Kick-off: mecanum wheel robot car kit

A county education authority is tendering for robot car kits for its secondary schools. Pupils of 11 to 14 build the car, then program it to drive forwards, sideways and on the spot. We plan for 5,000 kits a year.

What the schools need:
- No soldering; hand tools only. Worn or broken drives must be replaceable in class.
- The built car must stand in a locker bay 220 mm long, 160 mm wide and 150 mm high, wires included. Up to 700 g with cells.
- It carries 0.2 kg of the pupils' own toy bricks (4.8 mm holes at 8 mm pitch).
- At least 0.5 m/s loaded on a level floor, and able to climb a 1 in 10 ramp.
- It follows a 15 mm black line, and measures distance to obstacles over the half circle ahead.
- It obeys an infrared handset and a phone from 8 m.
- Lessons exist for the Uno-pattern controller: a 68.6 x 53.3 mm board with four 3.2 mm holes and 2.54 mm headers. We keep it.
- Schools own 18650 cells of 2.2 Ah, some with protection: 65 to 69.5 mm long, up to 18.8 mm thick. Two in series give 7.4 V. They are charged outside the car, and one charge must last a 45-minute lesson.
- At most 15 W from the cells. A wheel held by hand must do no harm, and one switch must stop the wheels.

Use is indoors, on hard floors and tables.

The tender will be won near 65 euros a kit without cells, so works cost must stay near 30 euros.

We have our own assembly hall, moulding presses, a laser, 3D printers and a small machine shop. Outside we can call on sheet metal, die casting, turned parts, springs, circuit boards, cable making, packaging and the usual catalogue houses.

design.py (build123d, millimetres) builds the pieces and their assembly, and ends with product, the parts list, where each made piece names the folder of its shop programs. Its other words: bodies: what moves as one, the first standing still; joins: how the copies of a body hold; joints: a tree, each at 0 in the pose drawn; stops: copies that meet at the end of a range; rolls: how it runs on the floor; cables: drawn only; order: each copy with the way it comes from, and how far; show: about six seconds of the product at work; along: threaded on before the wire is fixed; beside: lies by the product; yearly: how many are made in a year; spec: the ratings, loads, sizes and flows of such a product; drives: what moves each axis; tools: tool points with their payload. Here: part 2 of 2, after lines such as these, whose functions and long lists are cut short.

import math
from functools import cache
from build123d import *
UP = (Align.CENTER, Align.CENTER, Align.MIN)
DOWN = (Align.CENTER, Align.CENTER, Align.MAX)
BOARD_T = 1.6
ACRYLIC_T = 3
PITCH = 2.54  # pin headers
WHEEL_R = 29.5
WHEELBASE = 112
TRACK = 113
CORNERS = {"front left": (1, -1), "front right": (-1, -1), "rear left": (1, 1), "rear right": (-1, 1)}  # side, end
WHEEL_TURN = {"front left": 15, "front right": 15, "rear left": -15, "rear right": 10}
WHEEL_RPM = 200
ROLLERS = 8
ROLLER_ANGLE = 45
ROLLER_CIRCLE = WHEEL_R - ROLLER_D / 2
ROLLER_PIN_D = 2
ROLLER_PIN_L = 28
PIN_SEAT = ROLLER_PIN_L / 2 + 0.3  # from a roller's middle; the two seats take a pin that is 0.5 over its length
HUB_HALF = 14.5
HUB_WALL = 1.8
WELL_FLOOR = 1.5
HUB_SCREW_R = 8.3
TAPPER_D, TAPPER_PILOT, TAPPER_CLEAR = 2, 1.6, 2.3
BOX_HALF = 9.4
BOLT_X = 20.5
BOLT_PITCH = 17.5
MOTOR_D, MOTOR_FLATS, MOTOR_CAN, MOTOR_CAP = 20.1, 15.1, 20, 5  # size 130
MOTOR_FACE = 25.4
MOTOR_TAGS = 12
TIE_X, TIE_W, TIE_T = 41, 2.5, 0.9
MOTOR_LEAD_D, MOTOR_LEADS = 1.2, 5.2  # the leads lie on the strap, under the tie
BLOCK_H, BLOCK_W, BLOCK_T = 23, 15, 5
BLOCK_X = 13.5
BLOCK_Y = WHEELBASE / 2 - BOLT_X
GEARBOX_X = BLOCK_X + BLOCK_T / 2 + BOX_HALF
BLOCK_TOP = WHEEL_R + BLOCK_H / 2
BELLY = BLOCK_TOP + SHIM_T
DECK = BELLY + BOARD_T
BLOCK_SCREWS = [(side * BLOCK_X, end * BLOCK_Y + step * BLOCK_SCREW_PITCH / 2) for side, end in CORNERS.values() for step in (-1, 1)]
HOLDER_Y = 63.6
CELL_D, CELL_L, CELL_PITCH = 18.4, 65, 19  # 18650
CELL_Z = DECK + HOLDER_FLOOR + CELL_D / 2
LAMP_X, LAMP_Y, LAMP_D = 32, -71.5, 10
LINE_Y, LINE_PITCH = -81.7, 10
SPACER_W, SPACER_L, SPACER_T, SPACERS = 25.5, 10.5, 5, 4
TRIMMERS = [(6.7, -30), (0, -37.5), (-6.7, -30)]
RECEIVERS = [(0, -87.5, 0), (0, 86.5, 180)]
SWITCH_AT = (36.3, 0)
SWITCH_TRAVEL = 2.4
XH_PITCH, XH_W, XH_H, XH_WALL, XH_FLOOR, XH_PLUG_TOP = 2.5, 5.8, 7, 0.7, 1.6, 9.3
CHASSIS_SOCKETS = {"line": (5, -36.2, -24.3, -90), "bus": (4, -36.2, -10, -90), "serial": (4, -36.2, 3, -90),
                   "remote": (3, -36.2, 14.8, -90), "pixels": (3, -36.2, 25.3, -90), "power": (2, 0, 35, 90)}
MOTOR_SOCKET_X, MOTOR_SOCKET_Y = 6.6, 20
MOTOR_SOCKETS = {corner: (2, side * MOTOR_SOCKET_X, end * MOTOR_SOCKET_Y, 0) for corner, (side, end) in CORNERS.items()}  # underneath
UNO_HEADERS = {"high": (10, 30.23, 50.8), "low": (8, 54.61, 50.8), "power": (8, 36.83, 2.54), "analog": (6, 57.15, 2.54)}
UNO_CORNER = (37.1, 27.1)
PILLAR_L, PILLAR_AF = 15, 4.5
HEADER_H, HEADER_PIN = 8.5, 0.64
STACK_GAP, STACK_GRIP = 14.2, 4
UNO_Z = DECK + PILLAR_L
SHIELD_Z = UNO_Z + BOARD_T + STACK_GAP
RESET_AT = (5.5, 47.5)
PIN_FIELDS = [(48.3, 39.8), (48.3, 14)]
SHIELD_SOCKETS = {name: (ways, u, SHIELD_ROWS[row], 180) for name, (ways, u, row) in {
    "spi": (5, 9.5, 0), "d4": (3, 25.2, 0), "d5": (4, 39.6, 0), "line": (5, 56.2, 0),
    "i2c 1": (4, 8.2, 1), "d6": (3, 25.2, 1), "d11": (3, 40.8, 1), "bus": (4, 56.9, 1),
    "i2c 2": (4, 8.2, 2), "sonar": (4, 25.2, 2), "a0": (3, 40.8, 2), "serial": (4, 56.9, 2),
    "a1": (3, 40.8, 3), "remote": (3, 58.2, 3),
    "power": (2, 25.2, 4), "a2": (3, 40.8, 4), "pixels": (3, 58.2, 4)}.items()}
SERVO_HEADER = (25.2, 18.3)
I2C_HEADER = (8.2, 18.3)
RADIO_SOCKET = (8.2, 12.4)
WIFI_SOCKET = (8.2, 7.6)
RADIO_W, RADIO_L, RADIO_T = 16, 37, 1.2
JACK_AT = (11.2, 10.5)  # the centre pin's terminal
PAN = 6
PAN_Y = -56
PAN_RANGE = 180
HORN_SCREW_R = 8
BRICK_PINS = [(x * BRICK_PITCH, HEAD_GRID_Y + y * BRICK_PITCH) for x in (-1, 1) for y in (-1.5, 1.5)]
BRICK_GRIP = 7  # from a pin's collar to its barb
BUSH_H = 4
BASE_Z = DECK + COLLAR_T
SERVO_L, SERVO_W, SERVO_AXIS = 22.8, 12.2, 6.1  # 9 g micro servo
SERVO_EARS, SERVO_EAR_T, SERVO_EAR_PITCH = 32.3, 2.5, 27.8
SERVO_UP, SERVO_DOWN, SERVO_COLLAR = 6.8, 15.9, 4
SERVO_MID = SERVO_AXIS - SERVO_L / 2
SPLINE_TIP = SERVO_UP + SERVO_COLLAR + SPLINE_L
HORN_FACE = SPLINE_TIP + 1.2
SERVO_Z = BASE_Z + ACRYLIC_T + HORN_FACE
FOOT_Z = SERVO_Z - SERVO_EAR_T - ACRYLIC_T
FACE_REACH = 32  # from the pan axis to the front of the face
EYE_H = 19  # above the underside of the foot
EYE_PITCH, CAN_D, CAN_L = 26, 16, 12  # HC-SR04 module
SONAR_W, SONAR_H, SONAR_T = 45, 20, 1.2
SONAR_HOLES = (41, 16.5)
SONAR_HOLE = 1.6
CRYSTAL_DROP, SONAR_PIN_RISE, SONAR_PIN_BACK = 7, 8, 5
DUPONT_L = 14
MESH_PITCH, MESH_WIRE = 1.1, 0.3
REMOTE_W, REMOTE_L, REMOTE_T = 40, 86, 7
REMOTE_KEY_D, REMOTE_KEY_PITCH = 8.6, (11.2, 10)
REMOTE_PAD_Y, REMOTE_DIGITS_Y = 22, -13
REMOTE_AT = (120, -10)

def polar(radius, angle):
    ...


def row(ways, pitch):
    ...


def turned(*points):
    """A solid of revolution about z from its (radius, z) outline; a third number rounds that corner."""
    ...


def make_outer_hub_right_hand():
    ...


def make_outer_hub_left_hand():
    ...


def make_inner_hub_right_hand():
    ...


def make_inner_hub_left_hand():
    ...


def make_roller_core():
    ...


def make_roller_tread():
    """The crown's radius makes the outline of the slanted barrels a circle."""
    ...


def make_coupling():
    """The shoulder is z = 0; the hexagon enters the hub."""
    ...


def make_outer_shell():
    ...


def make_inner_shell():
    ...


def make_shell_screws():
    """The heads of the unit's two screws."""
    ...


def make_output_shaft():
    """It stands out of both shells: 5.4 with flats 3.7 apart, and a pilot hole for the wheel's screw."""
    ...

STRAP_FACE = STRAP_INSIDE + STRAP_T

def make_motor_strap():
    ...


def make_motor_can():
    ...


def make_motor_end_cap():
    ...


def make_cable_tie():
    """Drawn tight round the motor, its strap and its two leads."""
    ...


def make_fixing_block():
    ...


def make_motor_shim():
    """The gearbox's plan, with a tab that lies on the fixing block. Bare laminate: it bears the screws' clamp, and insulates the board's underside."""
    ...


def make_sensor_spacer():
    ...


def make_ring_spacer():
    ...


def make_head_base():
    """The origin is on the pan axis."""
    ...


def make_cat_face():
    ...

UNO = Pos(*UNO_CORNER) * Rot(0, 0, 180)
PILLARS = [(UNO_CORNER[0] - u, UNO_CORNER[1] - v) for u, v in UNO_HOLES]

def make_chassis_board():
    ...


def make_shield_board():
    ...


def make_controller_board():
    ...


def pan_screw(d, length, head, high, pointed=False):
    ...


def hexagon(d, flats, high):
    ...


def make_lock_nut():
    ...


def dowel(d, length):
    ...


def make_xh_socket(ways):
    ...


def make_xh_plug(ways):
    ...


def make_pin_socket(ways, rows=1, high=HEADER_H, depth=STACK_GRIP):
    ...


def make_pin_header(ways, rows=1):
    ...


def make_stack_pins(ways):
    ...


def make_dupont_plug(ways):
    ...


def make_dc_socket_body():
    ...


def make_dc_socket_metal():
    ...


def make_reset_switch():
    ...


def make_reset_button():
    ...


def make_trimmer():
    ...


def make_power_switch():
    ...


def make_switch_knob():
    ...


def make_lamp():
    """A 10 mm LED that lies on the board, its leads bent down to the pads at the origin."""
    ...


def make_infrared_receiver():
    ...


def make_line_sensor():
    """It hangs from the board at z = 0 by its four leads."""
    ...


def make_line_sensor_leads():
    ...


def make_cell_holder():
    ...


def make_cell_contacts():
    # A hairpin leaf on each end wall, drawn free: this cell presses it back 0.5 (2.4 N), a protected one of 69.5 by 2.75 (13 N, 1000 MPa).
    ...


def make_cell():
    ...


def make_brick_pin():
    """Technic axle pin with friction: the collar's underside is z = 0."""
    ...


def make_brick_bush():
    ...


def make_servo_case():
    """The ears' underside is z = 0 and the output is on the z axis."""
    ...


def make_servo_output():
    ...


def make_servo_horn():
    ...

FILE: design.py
def make_sonar_board():
    with BuildPart() as board:
        Box(SONAR_W, SONAR_H, SONAR_T, align=DOWN)
        with GridLocations(*SONAR_HOLES, 2, 2):
            Hole(SONAR_HOLE / 2)
    return board.part


def make_sonar_can():
    """The can, and in it the transducer's cone."""
    r, floor = CAN_D / 2, CAN_L - 4
    return turned((0, 0), (r, 0), (r, CAN_L - 0.5), (r - 0.5, CAN_L), (r - 1.7, CAN_L), (r - 1.7, floor), (1.2, floor), (4.2, floor + 2.4), (3.9, floor + 2.4), (0, floor + 0.6))


def make_sonar_mesh():
    r = CAN_D / 2 - 1.7
    wires = int(2 * r / MESH_PITCH)
    with BuildPart() as mesh:
        with BuildSketch(Plane.XY.offset(CAN_L - 0.8)):
            for turn in (45, -45):
                with Locations(Rot(0, 0, turn)), GridLocations(MESH_PITCH, 0, wires, 1):
                    Rectangle(MESH_WIRE, 2 * r)
            Circle(r, mode=Mode.INTERSECT)
        extrude(amount=-MESH_WIRE)
        add(turned((r - 0.6, CAN_L - 4), (r, CAN_L - 4), (r, CAN_L - 0.8), (r - 0.6, CAN_L - 0.8)))
    return mesh.part


def make_sonar_crystal():
    with BuildPart() as crystal:
        with BuildSketch():
            SlotOverall(9.8, 3.5)
        extrude(amount=3.4)
    return crystal.part


def make_sonar_chips():
    with BuildPart() as chips:
        with Locations((0, -1.5, -SONAR_T)), GridLocations(14, 0, 3, 1):
            Box(4, 9, 1.6, align=DOWN)
        with Locations((0, SONAR_PIN_RISE, -SONAR_T)):
            Box(4 * PITCH, PITCH, 2.4, align=DOWN)  # the header's strip
    return chips.part


def make_sonar_pins():
    with BuildPart() as pins:
        with Locations((0, SONAR_PIN_RISE)), GridLocations(PITCH, 0, 4, 1):
            Cone(0.8, 0.3, 1.6, align=UP)
            with Locations((0, 0, -SONAR_T - 2.4)):
                Box(HEADER_PIN, HEADER_PIN, SONAR_PIN_BACK - SONAR_T - 2.4 + HEADER_PIN / 2, align=DOWN)
            with Locations((0, 4, -SONAR_PIN_BACK)):
                Box(HEADER_PIN, 8, HEADER_PIN)
    return pins.part


def make_radio_board():
    """The origin is the mouth of its socket; y is up and z faces forward."""
    with BuildPart() as board:
        with Locations((0, 3 + RADIO_L / 2, -RADIO_T / 2)):
            Box(RADIO_W, RADIO_L, RADIO_T, align=DOWN)
    return board.part


def make_radio_aerial():
    with BuildPart() as aerial:
        with Locations((0, RADIO_L - 11, -RADIO_T / 2)):
            Box(13, 27, 0.8, align=UP)
    return aerial.part


def make_radio_can():
    """The module's bright parts: screening can, edge pads, aerial and key."""
    bends = [(x, 34.6 + 3.6 * ((k + step) % 2)) for k, x in enumerate(row(9, 1.3)) for step in (0, 1)]
    with BuildPart() as can:
        with BuildSketch(Plane.XY.offset(0.8 - RADIO_T / 2)):
            with Locations((-0.5, 22.5)):
                Rectangle(11, 18)
            with Locations((-1.5, 31.5)):
                Rectangle(4, 5, mode=Mode.SUBTRACT)
        extrude(amount=1.8)
        with BuildSketch(Plane.XY.offset(0.8 - RADIO_T / 2)):
            for start, end in zip(bends, bends[1:]):
                with Locations(((start[0] + end[0]) / 2, (start[1] + end[1]) / 2)):
                    Rectangle(abs(end[0] - start[0]) + 0.5, abs(end[1] - start[1]) + 0.5)
        extrude(amount=0.1)
        with Locations((0, 23, -RADIO_T / 2)), GridLocations(14, 1.5, 2, 13):
            Box(1, 0.9, 0.6, align=UP)
        with Locations((5.5, 7.5, -RADIO_T / 2)):
            Box(3.5, 4, 1.2, align=UP)
            Cylinder(1, 1.8, align=UP)
    return can.part


def make_radio_header():
    """The module's black parts: header strip and regulator."""
    with BuildPart() as header:
        with Locations((0, 1.75, -0.3)):
            Box(6 * PITCH, 2.5, 3)
        with Locations((-1.5, 7.5, -RADIO_T / 2)):
            Box(2.9, 1.6, 1.1, align=UP)
            with GridLocations(6.4, 2.4, 2, 2):
                Box(1.6, 0.8, 0.5, align=UP)
    return header.part


def make_radio_pins():
    with BuildPart() as pins:
        with Locations((0, (0.5 - STACK_GRIP) / 2)), GridLocations(PITCH, 0, 6, 1):
            Box(HEADER_PIN, STACK_GRIP + 0.5, HEADER_PIN)
    return pins.part


def make_remote():
    """The card-shaped handset, with its 17 membrane keys."""
    across, along = REMOTE_KEY_PITCH
    pad = [(0, 0), (across, 0), (-across, 0), (0, along), (0, -along)]
    with BuildPart() as remote:
        with BuildSketch():
            RectangleRounded(REMOTE_W, REMOTE_L, 6)
        extrude(amount=REMOTE_T)
        fillet(remote.edges().group_by(Axis.Z)[0], 2)
        with BuildSketch(Plane.XY.offset(REMOTE_T)):
            with Locations((0, REMOTE_PAD_Y)), Locations(*pad):
                Circle(REMOTE_KEY_D / 2)
            with Locations((0, REMOTE_DIGITS_Y)), GridLocations(across, along, 3, 4):
                Circle(REMOTE_KEY_D / 2)
        extrude(amount=0.5, taper=45)
        with Locations((0, REMOTE_L / 2, REMOTE_T / 2 + 0.5)):
            Cylinder(1.6, 3, rotation=(90, 0, 0), mode=Mode.SUBTRACT)  # the emitter's window
    return remote.part


# ---------------------------------------------------------------- places

FLIP = Rot(180, 0, 0)
ON_DECK = Pos(0, 0, DECK)
ON_UNO = Pos(0, 0, UNO_Z + BOARD_T) * UNO
ON_SHIELD = Pos(0, 0, SHIELD_Z + BOARD_T) * UNO
JACK = ON_UNO * Pos(*JACK_AT) * Rot(0, 0, -90)
HEAD = Pos(0, PAN_Y, FOOT_Z) * Rot(0, 0, PAN)
UPSIDE_DOWN = Plane((0, 0, SERVO_Z - FOOT_Z), x_dir=(0, 1, 0), z_dir=(0, 0, -1)).location
SERVO = HEAD * UPSIDE_DOWN
HORN = Pos(0, PAN_Y, FOOT_Z) * UPSIDE_DOWN
SONAR = HEAD * Plane((0, ACRYLIC_T - FACE_REACH, EYE_H), x_dir=(1, 0, 0), z_dir=(0, -1, 0)).location
RADIO = Pos(UNO_CORNER[0] - RADIO_SOCKET[0], UNO_CORNER[1] - RADIO_SOCKET[1], SHIELD_Z + BOARD_T + HEADER_H) * Rot(90, 0, 0)
MOTOR = Plane((-MOTOR_FACE, 0, 0), x_dir=(0, 1, 0), z_dir=(1, 0, 0)).location
HAND = {corner: -side * end for corner, (side, end) in CORNERS.items()}
GEARBOX = {corner: Plane((side * GEARBOX_X, end * WHEELBASE / 2, WHEEL_R), x_dir=(0, end, 0), z_dir=(side, 0, 0)).location for corner, (side, end) in CORNERS.items()}
OUTPUT = {corner: GEARBOX[corner] * Rot(0, 0, WHEEL_TURN[corner]) for corner in CORNERS}
WHEEL = {corner: OUTPUT[corner] * Pos(0, 0, TRACK / 2 - GEARBOX_X) for corner in CORNERS}
ROLLER = [WHEEL[corner] * Rot(0, 0, k * 360 / ROLLERS) * Pos(ROLLER_CIRCLE, 0, 0) * Rot(-HAND[corner] * ROLLER_ANGLE, 0, 0) for corner in CORNERS for k in range(ROLLERS)]


def shim_place(side, end):
    return Plane((side * GEARBOX_X, end * WHEELBASE / 2, BELLY if side * end > 0 else BLOCK_TOP), x_dir=(0, end, 0), z_dir=(0, 0, -side * end)).location


def socket_places(name, base, sockets):
    return {(name, key): (ways, base * Pos(x, y) * Rot(0, 0, turn)) for key, (ways, x, y, turn) in sockets.items()}


SOCKETS = {**socket_places("chassis", ON_DECK, CHASSIS_SOCKETS), **socket_places("shield", ON_SHIELD, SHIELD_SOCKETS),
           **{("motor", corner): (ways, Pos(x, y, BELLY) * FLIP) for corner, (ways, x, y, turn) in MOTOR_SOCKETS.items()}}
PLUGS = {key: place for key, place in SOCKETS.items() if key[0] != "shield" or key[1] in (*CHASSIS_SOCKETS, "sonar")}
HEADERS = {key: (ways, Pos(u, v)) for key, (ways, u, v) in UNO_HEADERS.items()}
SONAR_PLUGS = [SONAR * Pos(x, SONAR_PIN_RISE + 2, -SONAR_PIN_BACK) * Rot(-90, 0, 0) for x in row(4, PITCH)]
SERVO_PLUG = ON_SHIELD * Pos(*SERVO_HEADER, PITCH)
BOLTS = [place * Pos(-BOLT_X, y, 0) for place in GEARBOX.values() for y in row(2, BOLT_PITCH)]
SONAR_SCREWS = [SONAR * Pos(x, y) for x in row(2, SONAR_HOLES[0]) for y in row(2, SONAR_HOLES[1])]
SERVO_SCREWS = [HEAD * Pos(0, SERVO_MID + y) for y in row(2, SERVO_EAR_PITCH)]
CELLS = [Pos(0, HOLDER_Y + k * CELL_PITCH / 2, CELL_Z) * Rot(0, -k * 90, 0) * Pos(0, 0, -CELL_L / 2) for k in (-1, 1)]


def of_size(ways, table):
    return [place for size, place in table.values() if size == ways]


def of_hand(hand):
    return [WHEEL[corner] for corner in CORNERS if HAND[corner] == hand]


def copies(piece, places):
    return [place * piece for place in places]


if __name__ == "__main__":
    assembly = Compound(children=[
        Pos(0, 0, BELLY) * make_chassis_board(),  # Chassis board-1
        Pos(0, 0, UNO_Z) * UNO * make_controller_board(),  # Controller board-1
        Pos(0, 0, SHIELD_Z) * UNO * make_shield_board(),  # Shield board-1
        *copies(make_outer_hub_right_hand(), of_hand(1)),  # Outer hub right-hand
        *copies(make_outer_hub_left_hand(), of_hand(-1)),  # Outer hub left-hand
        *copies(make_inner_hub_right_hand(), [place * FLIP for place in of_hand(1)]),  # Inner hub right-hand
        *copies(make_inner_hub_left_hand(), [place * FLIP for place in of_hand(-1)]),  # Inner hub left-hand
        *copies(make_roller_core(), ROLLER),  # Roller core
        *copies(make_roller_tread(), ROLLER),  # Roller tread
        *copies(dowel(ROLLER_PIN_D, ROLLER_PIN_L), [place * Pos(0, 0, PIN_SEAT - ROLLER_PIN_L) for place in ROLLER]),  # Roller pin
        *copies(pan_screw(TAPPER_D, 8, 3.8, 1.6, True), [place * Pos(x, 0, -HUB_WALL) * FLIP for place in WHEEL.values() for x in row(2, 2 * HUB_SCREW_R)]),  # Hub screw
        *copies(make_coupling(), [place * Pos(0, 0, -HUB_HALF) for place in WHEEL.values()]),  # Coupling
        *copies(pan_screw(TAPPER_D, 20, 3.8, 1.6, True), [place * Pos(0, 0, WELL_FLOOR) for place in WHEEL.values()]),  # Wheel screw
        *copies(make_outer_shell(), GEARBOX.values()),  # Gearbox outer shell
        *copies(make_inner_shell(), [place * FLIP for place in GEARBOX.values()]),  # Gearbox inner shell
        *copies(make_shell_screws(), GEARBOX.values()),  # Shell screws
        *copies(make_output_shaft(), OUTPUT.values()),  # Output shaft
        *copies(make_motor_can(), [place * MOTOR for place in GEARBOX.values()]),  # Motor can
        *copies(make_motor_end_cap(), [place * MOTOR for place in GEARBOX.values()]),  # Motor end cap
        *copies(make_motor_strap(), GEARBOX.values()),  # Motor strap
        *copies(make_cable_tie(), [place * MOTOR * Pos(0, 0, MOTOR_FACE - TIE_X) for place in GEARBOX.values()]),  # Cable tie
        *copies(make_fixing_block(), [Pos(side * BLOCK_X, end * BLOCK_Y, WHEEL_R) for side, end in CORNERS.values()]),  # Fixing block
        *copies(make_motor_shim(), [shim_place(side, end) for side, end in CORNERS.values()]),  # Motor shim
        *copies(pan_screw(3, 30, 5.6, 2.4), [place * Pos(0, 0, BOX_HALF) for place in BOLTS]),  # Motor bolt
        *copies(make_lock_nut(), [place * Pos(0, 0, -BOX_HALF - BLOCK_T) * FLIP for place in BOLTS]),  # Motor nut
        *copies(pan_screw(3, 8, 5.6, 2.4), [ON_DECK * Pos(x, y) for x, y in BLOCK_SCREWS]),  # Block screw
        *copies(hexagon(3, PILLAR_AF, PILLAR_L), [ON_DECK * Pos(x, y) * Rot(0, 0, 90) for x, y in PILLARS]),  # Pillar
        *copies(pan_screw(3, 6, 4.5, 1.3), [place for x, y in PILLARS for place in (Pos(x, y, BELLY) * FLIP, Pos(x, y, UNO_Z + BOARD_T))]),  # Pillar screw
        ON_DECK * Pos(0, HOLDER_Y) * make_cell_holder(),  # Cell holder-1
        *copies(make_cell_contacts(), [Pos(0, HOLDER_Y + y, CELL_Z) for y in row(2, CELL_PITCH)]),  # Cell contacts
        *copies(make_cell(), CELLS),  # Cell
        ON_DECK * Pos(*SWITCH_AT) * make_power_switch(),  # Power switch-1
        ON_DECK * Pos(*SWITCH_AT) * Pos(0, -SWITCH_TRAVEL / 2) * make_switch_knob(),  # Power switch knob-1
        *copies(make_trimmer(), [ON_DECK * Pos(x, y) for x, y in TRIMMERS]),  # Trimmer
        *copies(make_lamp(), [ON_DECK * Pos(x, LAMP_Y) for x in (LAMP_X, -LAMP_X)]),  # Lamp
        *copies(make_infrared_receiver(), [ON_DECK * Pos(x, y) * Rot(0, 0, turn) for x, y, turn in RECEIVERS]),  # Infrared receiver
        *copies(make_line_sensor(), [Pos(x, LINE_Y, BELLY) for x in row(3, LINE_PITCH)]),  # Line sensor
        *copies(make_line_sensor_leads(), [Pos(x, LINE_Y, BELLY) for x in row(3, LINE_PITCH)]),  # Line sensor leads
        *copies(make_sensor_spacer(), [Pos(0, LINE_Y, BELLY - (k + 1) * SPACER_T) for k in range(SPACERS)]),  # Sensor spacer
        *copies(make_xh_socket(2), of_size(2, SOCKETS)),  # Socket 2-way
        *copies(make_xh_socket(3), of_size(3, SOCKETS)),  # Socket 3-way
        *copies(make_xh_socket(4), of_size(4, SOCKETS)),  # Socket 4-way
        *copies(make_xh_socket(5), of_size(5, SOCKETS)),  # Socket 5-way
        *copies(make_xh_plug(2), of_size(2, PLUGS)),  # Plug 2-way
        *copies(make_xh_plug(3), of_size(3, PLUGS)),  # Plug 3-way
        *copies(make_xh_plug(4), of_size(4, PLUGS)),  # Plug 4-way
        *copies(make_xh_plug(5), of_size(5, PLUGS)),  # Plug 5-way
        *copies(make_pin_socket(6), [board * place for board in (ON_UNO, ON_SHIELD) for place in of_size(6, HEADERS)]),  # Header 6-way
        *copies(make_pin_socket(8), [board * place for board in (ON_UNO, ON_SHIELD) for place in of_size(8, HEADERS)]),  # Header 8-way
        *copies(make_pin_socket(10), [board * place for board in (ON_UNO, ON_SHIELD) for place in of_size(10, HEADERS)]),  # Header 10-way
        *copies(make_stack_pins(6), [ON_SHIELD * place * Pos(0, 0, -BOARD_T) for place in of_size(6, HEADERS)]),  # Stack pins 6-way
        *copies(make_stack_pins(8), [ON_SHIELD * place * Pos(0, 0, -BOARD_T) for place in of_size(8, HEADERS)]),  # Stack pins 8-way
        *copies(make_stack_pins(10), [ON_SHIELD * place * Pos(0, 0, -BOARD_T) for place in of_size(10, HEADERS)]),  # Stack pins 10-way
        JACK * make_dc_socket_body(),  # Barrel jack-1
        JACK * make_dc_socket_metal(),  # Barrel jack contacts-1
        ON_UNO * Pos(*RESET_AT) * make_reset_switch(),  # Reset switch-1
        ON_UNO * Pos(*RESET_AT) * make_reset_button(),  # Reset button-1
        *copies(make_pin_header(6, 3), [ON_UNO * Pos(u, v) for u, v in PIN_FIELDS]),  # Pin field
        ON_SHIELD * Pos(*SERVO_HEADER) * make_pin_header(3),  # Servo header-1
        ON_SHIELD * Pos(*I2C_HEADER) * make_pin_header(4),  # I2C header-1
        ON_SHIELD * Pos(*RADIO_SOCKET) * make_pin_socket(4),  # Radio socket-1
        ON_SHIELD * Pos(*WIFI_SOCKET) * make_pin_socket(4, 2),  # Wi-Fi socket-1
        SERVO_PLUG * make_dupont_plug(3),  # Servo plug-1
        RADIO * make_radio_board(),  # Radio board-1
        RADIO * make_radio_aerial(),  # Radio aerial-1
        RADIO * make_radio_can(),  # Radio can-1
        RADIO * make_radio_header(),  # Radio header-1
        RADIO * make_radio_pins(),  # Radio pins-1
        Pos(0, PAN_Y, BASE_Z) * make_head_base(),  # Head base-1
        *copies(make_brick_pin(), [ON_DECK * Pos(x, y) for x, y in BRICK_PINS]),  # Brick pin
        *copies(make_brick_bush(), [Pos(x, y, BASE_Z + ACRYLIC_T) for x, y in BRICK_PINS]),  # Brick bush
        *copies(make_ring_spacer(), [Pos(x, y, DECK - BRICK_GRIP) for x, y in BRICK_PINS]),  # Ring spacer
        HORN * make_servo_horn(),  # Servo horn-1
        HORN * make_servo_output(),  # Servo output-1
        HORN * Pos(0, 0, HORN_FACE) * pan_screw(2, 4, 4, 1.6),  # Horn screw-1
        *copies(pan_screw(1.2, 5, 2.3, 1, True), [HORN * Pos(*polar(HORN_SCREW_R, turn), HORN_FACE + ACRYLIC_T) for turn in range(0, 360, 90)]),  # Base screw
        SERVO * make_servo_case(),  # Servo case-1
        *copies(pan_screw(2, 8, 4, 1.6), [place * Pos(0, 0, ACRYLIC_T + SERVO_EAR_T) for place in SERVO_SCREWS]),  # Servo screw
        *copies(hexagon(2, 4, 1.6), [place * FLIP for place in SERVO_SCREWS]),  # Servo nut
        HEAD * make_cat_face(),  # Cat face-1
        SONAR * make_sonar_board(),  # Sonar board-1
        *copies(make_sonar_can(), [SONAR * Pos(x, 0) for x in row(2, EYE_PITCH)]),  # Sonar can
        *copies(make_sonar_mesh(), [SONAR * Pos(x, 0) for x in row(2, EYE_PITCH)]),  # Sonar mesh
        SONAR * Pos(0, -CRYSTAL_DROP) * make_sonar_crystal(),  # Sonar crystal-1
        SONAR * make_sonar_chips(),  # Sonar chips-1
        SONAR * make_sonar_pins(),  # Sonar pins-1
        *copies(make_dupont_plug(1), SONAR_PLUGS),  # Sonar plug
        *copies(pan_screw(1.4, 12, 2.6, 1), [place * Pos(0, 0, ACRYLIC_T) for place in SONAR_SCREWS]),  # Sonar screw
        *copies(hexagon(1.4, 3, 1.2), [place * Pos(0, 0, -SONAR_T) * FLIP for place in SONAR_SCREWS]),  # Sonar nut
        Pos(*REMOTE_AT) * make_remote(),  # Remote control-1
    ])


# ---------------------------------------------------------------- product

def at(place, x=0, y=0, z=0):
    return [round(v, 3) for v in (place * Pos(x, y, z)).position]


def way(place, x=0, y=0, z=1):
    return [round(v, 5) for v in (place * Pos(x, y, z)).position - place.position]


def named(piece, count, group=0):
    """The names of a run of copies: the group-th run of that many."""
    return [f"{piece}-{group * count + k + 1}" for k in range(count)]


def listed(piece, table, key):
    """The copy's name of a connector that stands in a table by its number of ways."""
    ways = table[key][0]
    return f"{piece} {ways}-way-{[k for k in table if table[k][0] == ways].index(key) + 1}"


def hub_name(half, corner):
    alike = [other for other in CORNERS if HAND[other] == HAND[corner]]
    return f"{half} hub {'right' if HAND[corner] > 0 else 'left'}-hand-{alike.index(corner) + 1}"


def made(folder, material, finish, **more):
    return {"folder": folder, "material": material, "finish": finish, **more}


def bought(name, finish, grams, material="plastic", **more):
    return {"bought": name, "finish": finish, "grams": grams, "material": material, **more}


def thread(male, d, pitch, start, end):
    return [{"male": male, "d": d, "pitch": pitch, "from": [0, 0, start], "to": [0, 0, end]}]


def put(names, source=(0, 0, 1), travel=30):
    return {"put": [names] if isinstance(names, str) else names, "from": list(source), "travel": travel}


def hinge(name, on, place, axis, **more):
    return {"name": name, "type": "hinge", "on": on, "moves": name, "at": at(place), "axis": axis, **more}


GREEN, YELLOW, WHITE, BLACK = "#8fe03c plastic", "#f0d238 plastic", "white plastic", "black plastic"
MOTOR_UNIT = "TT gear motor 1:48, 3-6 V, 200 rpm at 5 V, 1 A and 0.08 N m stalled, shaft on both sides, with 100 nF capacitor"
SERVO_UNIT = "hobby servo micro 9 g, plastic gears, potentiometer, 0.15 N m"
SONAR_UNIT = "ultrasonic sensor module HC-SR04, 5 V"
RADIO_UNIT = "Bluetooth module DX-BT24, 5 V"
HOLDER_UNIT = "battery holder 2 x 18650 with solder pins, for cells 65 to 69.5 long, 7.4 V"
SWITCH_UNIT = "slide switch SS12D10, 3 A"
JACK_UNIT = "DC barrel socket 5.5 x 2.1, for boards, 24 V 2.5 A"
RESET_UNIT = "tact switch 6 x 6"
LINE_UNIT = "reflective infrared sensor ITR20001/T, long leads"

pieces = {
    "Chassis board": made("chassis_board", "FR4", BLACK),
    "Controller board": made("controller_board", "FR4", BLACK),
    "Shield board": made("shield_board", "FR4", BLACK),
    "Outer hub right-hand": made("outer_hub_right_hand", "ABS", GREEN),
    "Outer hub left-hand": made("outer_hub_left_hand", "ABS", GREEN),
    "Inner hub right-hand": made("inner_hub_right_hand", "ABS", GREEN),
    "Inner hub left-hand": made("inner_hub_left_hand", "ABS", GREEN),
    "Roller core": made("roller_core", "PP", WHITE),
    "Roller tread": made("roller_tread", "TPE", "black rubber"),
    "Coupling": made("coupling", "PA6", WHITE),
    "Fixing block": made("fixing_block", "aluminium 6063-T6", "black anodised aluminium"),
    "Motor shim": made("motor_shim", "FR4", BLACK),
    "Sensor spacer": made("sensor_spacer", "acrylic", "clear"),
    "Ring spacer": made("ring_spacer", "acrylic", "clear"),
    "Head base": made("head_base", "acrylic", BLACK),
    "Cat face": made("cat_face", "acrylic", BLACK),
    "Roller pin": bought(f"steel axle pin {ROLLER_PIN_D} x {ROLLER_PIN_L}, ground wire, ends chamfered, length within 0.2", "nickel", 0.69, "steel"),
    "Hub screw": {"bought": f"TAPPING {TAPPER_D}x8"},
    "Wheel screw": {"bought": f"TAPPING {TAPPER_D}x20"},
    "Base screw": {"bought": "TAPPING 1.2x5"},
    "Motor bolt": {"bought": "ISO7045 M3x30"},
    "Motor nut": {"bought": "ISO10511 M3"},  # a nylon insert locks it against the motor's shaking
    "Block screw": {"bought": "ISO7045 M3x8"},  # locked by a dry nylon patch, as are the pillar screws; liquid locker would craze the ABS and acrylic
    "Servo screw": {"bought": "ISO7045 M2x8"},
    "Horn screw": {"bought": "ISO7045 M2x4"},
    "Servo nut": {"bought": "ISO4032 M2"},
    "Pillar": bought("hexagon standoff M3 x 15, 4.5 across flats", "nickel", 1.4, "brass", threads=thread(False, 3, 0.5, 0, PILLAR_L)),
    "Pillar screw": bought("small-head screw M3 x 6, cross recess", "nickel", 0.45, "steel", threads=thread(True, 3, 0.5, 0, -6)),
    "Sonar screw": bought("pan head screw M1.4 x 12, cross recess", "nickel", 0.17, "steel", threads=thread(True, 1.4, 0.3, 0, -12)),
    "Sonar nut": bought("hexagon nut M1.4", "nickel", 0.06, "steel", threads=thread(False, 1.4, 0.3, 0, 1.2)),
    "Gearbox outer shell": bought(MOTOR_UNIT, YELLOW, 5.3, "ABS"),
    "Gearbox inner shell": bought(MOTOR_UNIT, YELLOW, 5.3, "ABS"),
    "Shell screws": bought(MOTOR_UNIT, "zinc steel", 0.13, "steel"),
    "Output shaft": bought(MOTOR_UNIT, WHITE, 1, "nylon"),
    "Motor can": bought(MOTOR_UNIT, "zinc steel", 15.5, "steel"),
    "Motor end cap": bought(MOTOR_UNIT, "dark grey plastic", 1.5),
    "Motor strap": bought(MOTOR_UNIT, "clear", 0.6, "PET", flexible=True),
    "Cable tie": bought("cable tie 2.5 x 100, nylon, 80 N", BLACK, 0.2, "nylon", flexible=True),
    "Cell holder": bought(HOLDER_UNIT, BLACK, 14, "PP"),
    "Cell contacts": bought(HOLDER_UNIT, "nickel", 1.3, "spring steel", flexible=True),
    "Cell": bought("lithium-ion cell 18650, 3.7 V 2.2 Ah", "#3f9be8 plastic", 45, "steel"),  # the buyer's own, charged outside the car
    "Power switch": bought(SWITCH_UNIT, BLACK, 1.2),
    "Power switch knob": bought(SWITCH_UNIT, BLACK, 0.2),
    "Trimmer": bought("trimmer 3362P, 10 k", "#1560c8 plastic", 0.4),
    "Lamp": bought("colour-changing LED 10 mm, diffused, 20 mA", "#e4ecf4 plastic", 1.1, "epoxy"),
    "Infrared receiver": bought("infrared receiver 38 kHz, 5 V", BLACK, 0.3, "epoxy"),
    "Line sensor": bought(LINE_UNIT, BLACK, 0.5),
    "Line sensor leads": bought(LINE_UNIT, "brass", 0.3, "brass"),
    **{f"Socket {ways}-way": bought(f"JST XH socket, {ways} ways, 3 A", WHITE, round(0.13 * ways, 2), "nylon") for ways in (2, 3, 4, 5)},
    **{f"Plug {ways}-way": bought(f"JST XH plug, {ways} ways, 3 A", WHITE, round(0.15 * ways, 2), "nylon") for ways in (2, 3, 4, 5)},
    **{f"Header {ways}-way": bought(f"pin socket 2.54, {ways} ways", YELLOW, round(0.09 * ways, 2)) for ways in (6, 8, 10)},
    **{f"Stack pins {ways}-way": bought(f"stacking pins 2.54, {ways} ways", "tin", round(0.04 * ways, 2), "brass") for ways in (6, 8, 10)},
    "Barrel jack": bought(JACK_UNIT, "#e8a81c plastic", 1.23, "pbt"),

    "Barrel jack contacts": bought(JACK_UNIT, "nickel", 0.42, "brass, nickel-plated"),
    "Reset switch": bought(RESET_UNIT, "nickel", 0.2),
    "Reset button": bought(RESET_UNIT, "red plastic", 0.05),
    "Servo header": bought("pin header 2.54, 3 ways", YELLOW, 0.15),
    "I2C header": bought("pin header 2.54, 4 ways", YELLOW, 0.2),
    "Pin field": bought("pin header 2.54, 3 x 6 ways", YELLOW, 1.1),
    "Radio socket": bought("pin socket 2.54, 4 ways", YELLOW, 0.35),
    "Wi-Fi socket": bought("pin socket 2.54, 2 x 4 ways", YELLOW, 0.7),
    "Servo plug": bought("crimp plug 2.54, 3 ways", BLACK, 0.4),
    "Sonar plug": bought("crimp plug 2.54, 1 way", BLACK, 0.15),
    "Radio board": bought(RADIO_UNIT, "#2a7fa8 plastic", 1.4, "FR4"),
    "Radio aerial": bought(RADIO_UNIT, "#2f9a62 plastic", 0.6, "FR4"),
    "Radio can": bought(RADIO_UNIT, "nickel", 0.8, "steel"),
    "Radio header": bought(RADIO_UNIT, BLACK, 0.2),
    "Radio pins": bought(RADIO_UNIT, "tin", 0.09, "brass"),
    "Brick pin": bought("toy brick axle pin, snap clip end", "#1565d8 plastic", 0.24, "acetal (POM)", flexible=True),
    "Brick bush": bought("toy brick half bush", YELLOW, 0.1, "ABS"),
    "Servo case": bought(SERVO_UNIT, BLACK, 8.3),
    "Servo output": bought(SERVO_UNIT, WHITE, 0.3, threads=thread(False, 2, 0.4, SPLINE_TIP, SPLINE_TIP - 4)),
    "Servo horn": bought(SERVO_UNIT, WHITE, 0.4, "acetal (POM)"),
    "Sonar board": bought(SONAR_UNIT, "#1b5fa8 plastic", 2.4, "FR4"),
    "Sonar can": bought(SONAR_UNIT, "aluminium", 2.2, "aluminium"),
    "Sonar mesh": bought(SONAR_UNIT, "dark grey plastic", 0.2),
    "Sonar crystal": bought(SONAR_UNIT, "nickel", 0.5, "steel"),
    "Sonar chips": bought(SONAR_UNIT, BLACK, 0.6),
    "Sonar pins": bought(SONAR_UNIT, "tin", 0.2, "brass"),
    # A USB-C lead, a screwdriver with three tips (PH1, PH0 and PH00) and three spanners (5.5, 4 and 3 mm) are packed with the handset, and are left undrawn
    "Remote control": bought("infrared remote control, 17 keys, 38 kHz NEC code, with its coin cell", BLACK, 14),
}

sonar_unit = ["Sonar board-1", *named("Sonar can", 2), *named("Sonar mesh", 2), "Sonar crystal-1", "Sonar chips-1", "Sonar pins-1"]
radio_unit = ["Radio board-1", "Radio aerial-1", "Radio can-1", "Radio header-1", "Radio pins-1"]
bodies = {"frame": ["Chassis board-1"], "power": ["Power switch knob-1"],
          "pan": ["Cat face-1", "Servo case-1", *sonar_unit, *named("Servo screw", 2), *named("Servo nut", 2), *named("Sonar plug", 4), *named("Sonar screw", 4), *named("Sonar nut", 4)]}
joints = [hinge("pan", "frame", HEAD, [0, 0, 1], range=[-PAN_RANGE / 2 - PAN, PAN_RANGE / 2 - PAN]),
          {"name": "power", "type": "slide", "on": "frame", "moves": "power", "at": at(ON_DECK, *SWITCH_AT, 4), "axis": [0, 1, 0], "range": [0, SWITCH_TRAVEL]}]
drives = [{"joint": "pan", "by": ["Servo output-1", "Servo case-1"], "rated": 0.05, "peak": 0.15, "speed": 600, "brake": False}]
joins, groups, fitting, tyres = [], [], [], []

for i, (corner, (side, end)) in enumerate(CORNERS.items()):
    one = lambda piece: f"{piece}-{i + 1}"
    out, inward, wheel = (side, 0, 0), (-side, 0, 0), f"{corner} wheel"
    cores, treads, pins = (named(piece, ROLLERS, i) for piece in ("Roller core", "Roller tread", "Roller pin"))
    rollers, places = [f"{corner} roller {k + 1}" for k in range(ROLLERS)], ROLLER[i * ROLLERS:(i + 1) * ROLLERS]
    gearmotor = [one(piece) for piece in pieces if pieces[piece].get("bought") == MOTOR_UNIT]
    bodies[wheel] = [one("Output shaft"), one("Coupling"), one("Wheel screw"), hub_name("Outer", corner), hub_name("Inner", corner), *named("Hub screw", 2, i), *pins]
    joints.append(hinge(wheel, "frame", OUTPUT[corner], [1, 0, 0]))
    drives.append({"joint": wheel, "by": [one("Gearbox outer shell"), one("Output shaft")], "rated": 0.02, "peak": 0.024, "speed": 6 * WHEEL_RPM, "brake": False})
    tyres.append([wheel, *treads])
    joins.append([one("Cable tie"), one("Motor can"), "tie"])
    for roller, core, tread, pin, place in zip(rollers, cores, treads, pins, places):
        bodies[roller] = [core, tread]
        joints.append(hinge(roller, wheel, place, way(place)))
        joins += [[tread, core, "overmould"], [pin, hub_name("Outer", corner), "press"]]
        groups.append({"group": roller, "steps": [{"put": [core]}, put(tread, way(place))]})  # the tread is moulded on, not pushed on
    # The outer half lies face down and holds its pins; each roller slides down its pin, and the inner half's funnels gather the free ends
    groups += [
        {"group": wheel, "steps": [{"put": [hub_name("Outer", corner)]}, put(pins, inward), *[put(f"@{roller}", way(place, z=-1), 35) for roller, place in zip(rollers, places)],
                                   put(hub_name("Inner", corner), inward, 35), put(named("Hub screw", 2, i), inward)]},
        {"group": f"{corner} drive", "steps": [{"put": gearmotor}, {"put": [one("Cable tie")], "in_place": "tied"}, put(one("Fixing block"), inward),
                                               put(named("Motor bolt", 2, i), out, 35), put(named("Motor nut", 2, i), inward)]}]
    fitting += [put(one("Motor shim"), (0, 0, -1)), put(f"@{corner} drive", (0, 0, -1)), put(named("Block screw", 2, i))]

sockets_on = lambda board: [listed("Socket", SOCKETS, key) for key in SOCKETS if key[0] == board]
plugs_on = lambda *boards: [listed("Plug", PLUGS, key) for key in PLUGS if key[0] in boards]
uno_headers = ["Header 6-way-1", "Header 8-way-1", "Header 8-way-2", "Header 10-way-1"]
shield_headers = ["Header 6-way-2", "Header 8-way-3", "Header 8-way-4", "Header 10-way-2"]
stack_pins = [name.replace("Header", "Stack pins") for name in uno_headers]
on_chassis = [*sockets_on("chassis"), *named("Trimmer", 3), *named("Lamp", 2), *named("Infrared receiver", 2)]
on_shield = [*sockets_on("shield"), *shield_headers, "Servo header-1", "I2C header-1", "Radio socket-1", "Wi-Fi socket-1"]
joins += [[name, "Chassis board-1", "solder"] for name in (*on_chassis, *sockets_on("motor"), *named("Line sensor leads", 3), "Power switch-1", "Cell holder-1")]
joins += [[name, "Controller board-1", "solder"] for name in (*uno_headers, *named("Pin field", 2), "Barrel jack-1", "Reset switch-1")]
joins += [[name, "Shield board-1", "solder"] for name in (*on_shield, *stack_pins)]
joins += [[pins, header, "press"] for pins, header in zip(stack_pins, uno_headers)]
joins += [[listed("Plug", PLUGS, key), listed("Socket", SOCKETS, key), "press"] for key in PLUGS]
joins += [[plug, "Sonar pins-1", "press"] for plug in named("Sonar plug", 4)]
joins += [["Servo plug-1", "Servo header-1", "press"], ["Radio pins-1", "Radio socket-1", "press"]]
joins += [[f"Cell contacts-{k}", f"Cell-{k}", "clamp"] for k in (1, 2)]
for pin, ring, bush in zip(*(named(piece, 4) for piece in ("Brick pin", "Ring spacer", "Brick bush"))):
    joins += [[pin, "Chassis board-1", "press"], [pin, ring, "snap"], [bush, pin, "press"]]

BELOW, AHEAD, BEHIND = (0, 0, -1), way(SONAR), way(SONAR, z=-1)
order = [
    *groups,
    {"group": "controller", "steps": [{"put": ["Controller board-1"]}, put([*uno_headers, *named("Pin field", 2)]),
                                      put(["Barrel jack-1", "Barrel jack contacts-1"]), put(["Reset switch-1", "Reset button-1"])]},
    {"group": "shield", "steps": [{"put": ["Shield board-1"]}, put(on_shield), put(stack_pins, BELOW)]},
    {"group": "base", "steps": [{"put": ["Head base-1"]}, put("Servo horn-1"), put(named("Base screw", 4), BELOW)]},
    {"group": "head", "steps": [{"put": ["Cat face-1"]}, put(sonar_unit, BEHIND), put(named("Sonar screw", 4), AHEAD), put(named("Sonar nut", 4), BEHIND),
                                put(["Servo case-1", "Servo output-1"], travel=40), put(named("Servo screw", 2)), put(named("Servo nut", 2), BELOW),
                                put("@base", BELOW), put("Horn screw-1", BELOW)]},
    {"put": ["Chassis board-1"]}, put(on_chassis), put(["Power switch-1", "Power switch knob-1"]), put(["Cell holder-1", *named("Cell contacts", 2)]),
    put(sockets_on("motor"), BELOW), *[put(spacer, BELOW) for spacer in named("Sensor spacer", SPACERS)],
    *[put([f"Line sensor-{k}", f"Line sensor leads-{k}"], BELOW) for k in (1, 2, 3)],
    put(named("Pillar", 4)), put(named("Pillar screw", 8)[::2], BELOW),
    *fitting, put(plugs_on("motor"), BELOW, 20),
    put("@controller"), put(named("Pillar screw", 8)[1::2]), put("@shield"),
    put(named("Brick pin", 4)), put(named("Ring spacer", 4), BELOW), put("@head", travel=50),
    *[{"put": [bush], "path": [[0, 0, BUSH_H + 0.1], [math.copysign(25, x), 0, 0]]} for bush, (x, y) in zip(named("Brick bush", 4), BRICK_PINS)],
    *[put(name, (side, 0, 0), 40) for i, (corner, (side, end)) in enumerate(CORNERS.items()) for name in (f"Coupling-{i + 1}", f"@{corner} wheel", f"Wheel screw-{i + 1}")],
    put([*plugs_on("chassis", "shield"), "Servo plug-1"]), *[put(plug) for plug in named("Sonar plug", 4)], put(radio_unit), put(named("Cell", 2)),
    put("Remote control-1"),
]


def core(colour, d, start, passing, finish):
    return {"d": d, "finish": f"{WIRE_COLOURS.get(colour, colour)} plastic", "through": [start, *passing, finish]}


def leaving(place, x=0, z=XH_H - 1, body="frame"):
    return [body, at(place, x, 0, z), way(place)]


def entering(place, x=0, z=XH_H - 1, body="frame"):
    return [body, at(place, x, 0, z), way(place, z=-1)]


def bundle(route, offset, body="frame"):
    """One core's points along a route of (point, direction, the way in which the cores lie side by side)."""
    return [[body, [round(p + offset * s, 2) for p, s in zip(point, spread)], list(direction)] for point, direction, spread in route]


# Supply rails
#   VBAT, 7.4 V (8.4 full), 2 A at full load, with all drives at their limit and the servo stalled: two cells, and on the chassis board a 3 A resettable fuse, the slide switch,
#   a reverse-polarity FET, a cut-off at 6 V and a 10 V clamp. The red and black pair takes it to the shield, whose diode passes it to VIN and keeps the barrel jack
#   and USB from charging the cells.
#   Motor rail, 5.2 V, 1.6 A with all four at their limit: TPS565208 step-down converter on the chassis board.
#   Logic rail, 5 V, 2 A: AP63205 step-down converter on the controller, or USB; it reaches the chassis through the red cores of the five leads,
#   where the motor rail backs it up through a 0.5 A resettable fuse and a diode.
# Loads
#   Wheel motors, 0.16 A free, 0.85 A (0.07 N m) if stalled without a limit: one bridge each of two DRV8848 (limited to 0.4 A, 0.024 N m, by its shunt), by a red and black pair
#   to a socket under the chassis. The helper controller reads the shunts, and lets an axle go after 2 seconds with peaks above 0.33 A.
#   Bridges and lamps: the helper controller, on D2 and D3 by the bus lead; its serial port on D7 and D8 by the serial lead.
#   Pan servo, 0.7 A stalled: D9, by its own flat lead. Ultrasonic module: D12 and D13, by four loose cores.
#   Line sensors: LM339 to A0, A1 and A2, by the line lead. Infrared receivers: A3, by the remote lead. Colour LEDs: D10, by the pixel lead.
#   There is no brake, encoder or stop button. The slide switch cuts the cells, and so the wheels; USB or the jack, if plugged in, still feeds logic and servo.
WIRE_D = 1.4
WIRE_COLOURS = {"teal": "#14b0a0", "blue": "#1438c8", "red": "#d81e1e", "brown": "#7a3020"}
cables = []
for key, (ways, x, y, turn) in CHASSIS_SOCKETS.items():
    low, high = PLUGS["chassis", key][1], PLUGS["shield", key][1]
    top = high.position
    if key == "power":
        route = [((4, 38, 69), (0.5, 0.4, 1), (0, 1, 0)), ((19, 47, 93), (0.1, 0, 1), (0, 1, 0)), ((15, 30, 105), (-0.2, -1, -0.1), (0.7, 0, 0.7))]
    elif key == "line":
        route = [((-47, -23, 96), (0, 0.1, 1), (-0.5, -0.9, 0)), ((-33, -19, 113), (1, 0.1, 0), (0, -0.6, 0.8))]
    else:
        route = [((-39, y, 80), (0.05, 0, 1), (-0.4, -0.9, 0)), ((-28, (y + 2 * top.Y) / 3, 95), (1, 0, 0), (0, -0.7, 0.7))]
    colours = ("black", "red", "brown", "yellow", "white") if ways == 5 else ("black", "red", "yellow", "white")
    cables += [core(colour, WIRE_D, leaving(low, pin), bundle(route, pin * 0.65), entering(high, pin)) for colour, pin in zip(colours, row(ways, XH_PITCH))]

SONAR_ROUTE = [((6, -69, 126), (0.4, 0.8, 0.6), (1, 0, 0)), ((31, -29, 132), (0.4, 1, -0.1), (0.7, 0, -0.7)), ((19, -7, 112), (-0.5, 0.4, -1), (1, 0, 0))]
for colour, plug, pin in zip(("black", "teal", "blue", "red"), SONAR_PLUGS, (0, 3, 2, 1)):
    x = row(4, XH_PITCH)[pin]
    cables.append(core(colour, WIRE_D, leaving(plug, z=DUPONT_L - 3, body="pan"), bundle(SONAR_ROUTE, x * 0.65), entering(PLUGS["shield", "sonar"][1], x)))

SERVO_ROUTE = [((2, -43, 70), (0.3, 0.2, -1), (1, 0, 0)), ((7, -38, 63), (0.5, 1, 0), (0.9, -0.4, 0)), ((10, -32, 72), (0, 0.1, 1), (1, 0, 0)),
               ((10, -30, 94), (0, 0.2, 1), (1, 0, 0)), ((10, -12, 110), (0, 1, 0), (1, 0, 0))]
for colour, k in zip(("brown", "red", "orange"), (-1, 0, 1)):
    outlet = ["pan", at(SERVO, SERVO_AXIS - 1, k * 1.15, 2.5 - SERVO_DOWN), way(SERVO, 1, 0, 0)]
    cables.append(core(colour, 1.1, outlet, bundle(SERVO_ROUTE, k * 1.15), entering(SERVO_PLUG, -k * PITCH, DUPONT_L - 3)))

# The four gearmotors are wired alike, red from the same tag to pin 2 of the plug, so any one fits any corner; the board reverses the right side's sockets
for corner, (side, end) in CORNERS.items():
    for colour, pole in (("red", 1), ("black", -1)):
        up, outer = pole * side * end, pole * side
        on_strap, pin = GEARBOX_X - STRAP_FACE - MOTOR_LEAD_D / 2, outer * XH_PITCH / 2
        tag, *slack = [["frame", [side * x, end * y, z], [side * dx, end * dy, dz]] for (x, y, z), (dx, dy, dz) in (
            ((on_strap, WHEELBASE / 2 - MOTOR_FACE - MOTOR_CAN - 2, WHEEL_R + up * MOTOR_TAGS / 2), (0, 1, -up)),
            ((on_strap, WHEELBASE / 2 - TIE_X, WHEEL_R + up * MOTOR_LEADS / 2), (0, 1, 0)),
            ((MOTOR_SOCKET_X + pin + 6.5, 25, WHEEL_R - 5), (-0.5, 0, -1)),
            ((MOTOR_SOCKET_X + pin + 2, 20.5, WHEEL_R - 8 + outer), (-0.8, -0.5, 0.6)))]
        cables.append(core(colour, MOTOR_LEAD_D, tag, slack, entering(PLUGS["motor", corner][1], side * pin)))

product = {
    "name": "Mecanum wheel robot car kit",
    "yearly": 5000,
    "pieces": pieces,
    "bodies": bodies,
    "joins": joins,
    "joints": joints,
    "stops": [{"joint": "power", "at": end, "between": ["Power switch knob-1", "Power switch-1"]} for end in (0, SWITCH_TRAVEL)],
    "drives": drives,
    "tools": [{"on": "Chassis board-1", "at": [0, 0, DECK], "payload_kg": 0.2}],  # toy bricks on the two wings; an estimate
    "rolls": {"along": [0, -1, 0], "wheels": tyres},
    "beside": ["Remote control-1"],
    "cables": cables,
    "order": order,
    "show": [{"move": {"power": SWITCH_TRAVEL}, "seconds": 0.3}, {"light": True, "seconds": 0.3}, {"move": {"roll": 200}, "seconds": 1.5}, {"move": {"pan": 75}, "seconds": 0.8},
             {"move": {"pan": -80}, "seconds": 1.2}, {"move": {"pan": 0}, "seconds": 0.7}, {"move": {"roll": 0}, "seconds": 1.5}],
    "spec": {"size": [142, 189, 125], "grams": 590, "volts": 7.4, "watts": 15},
}
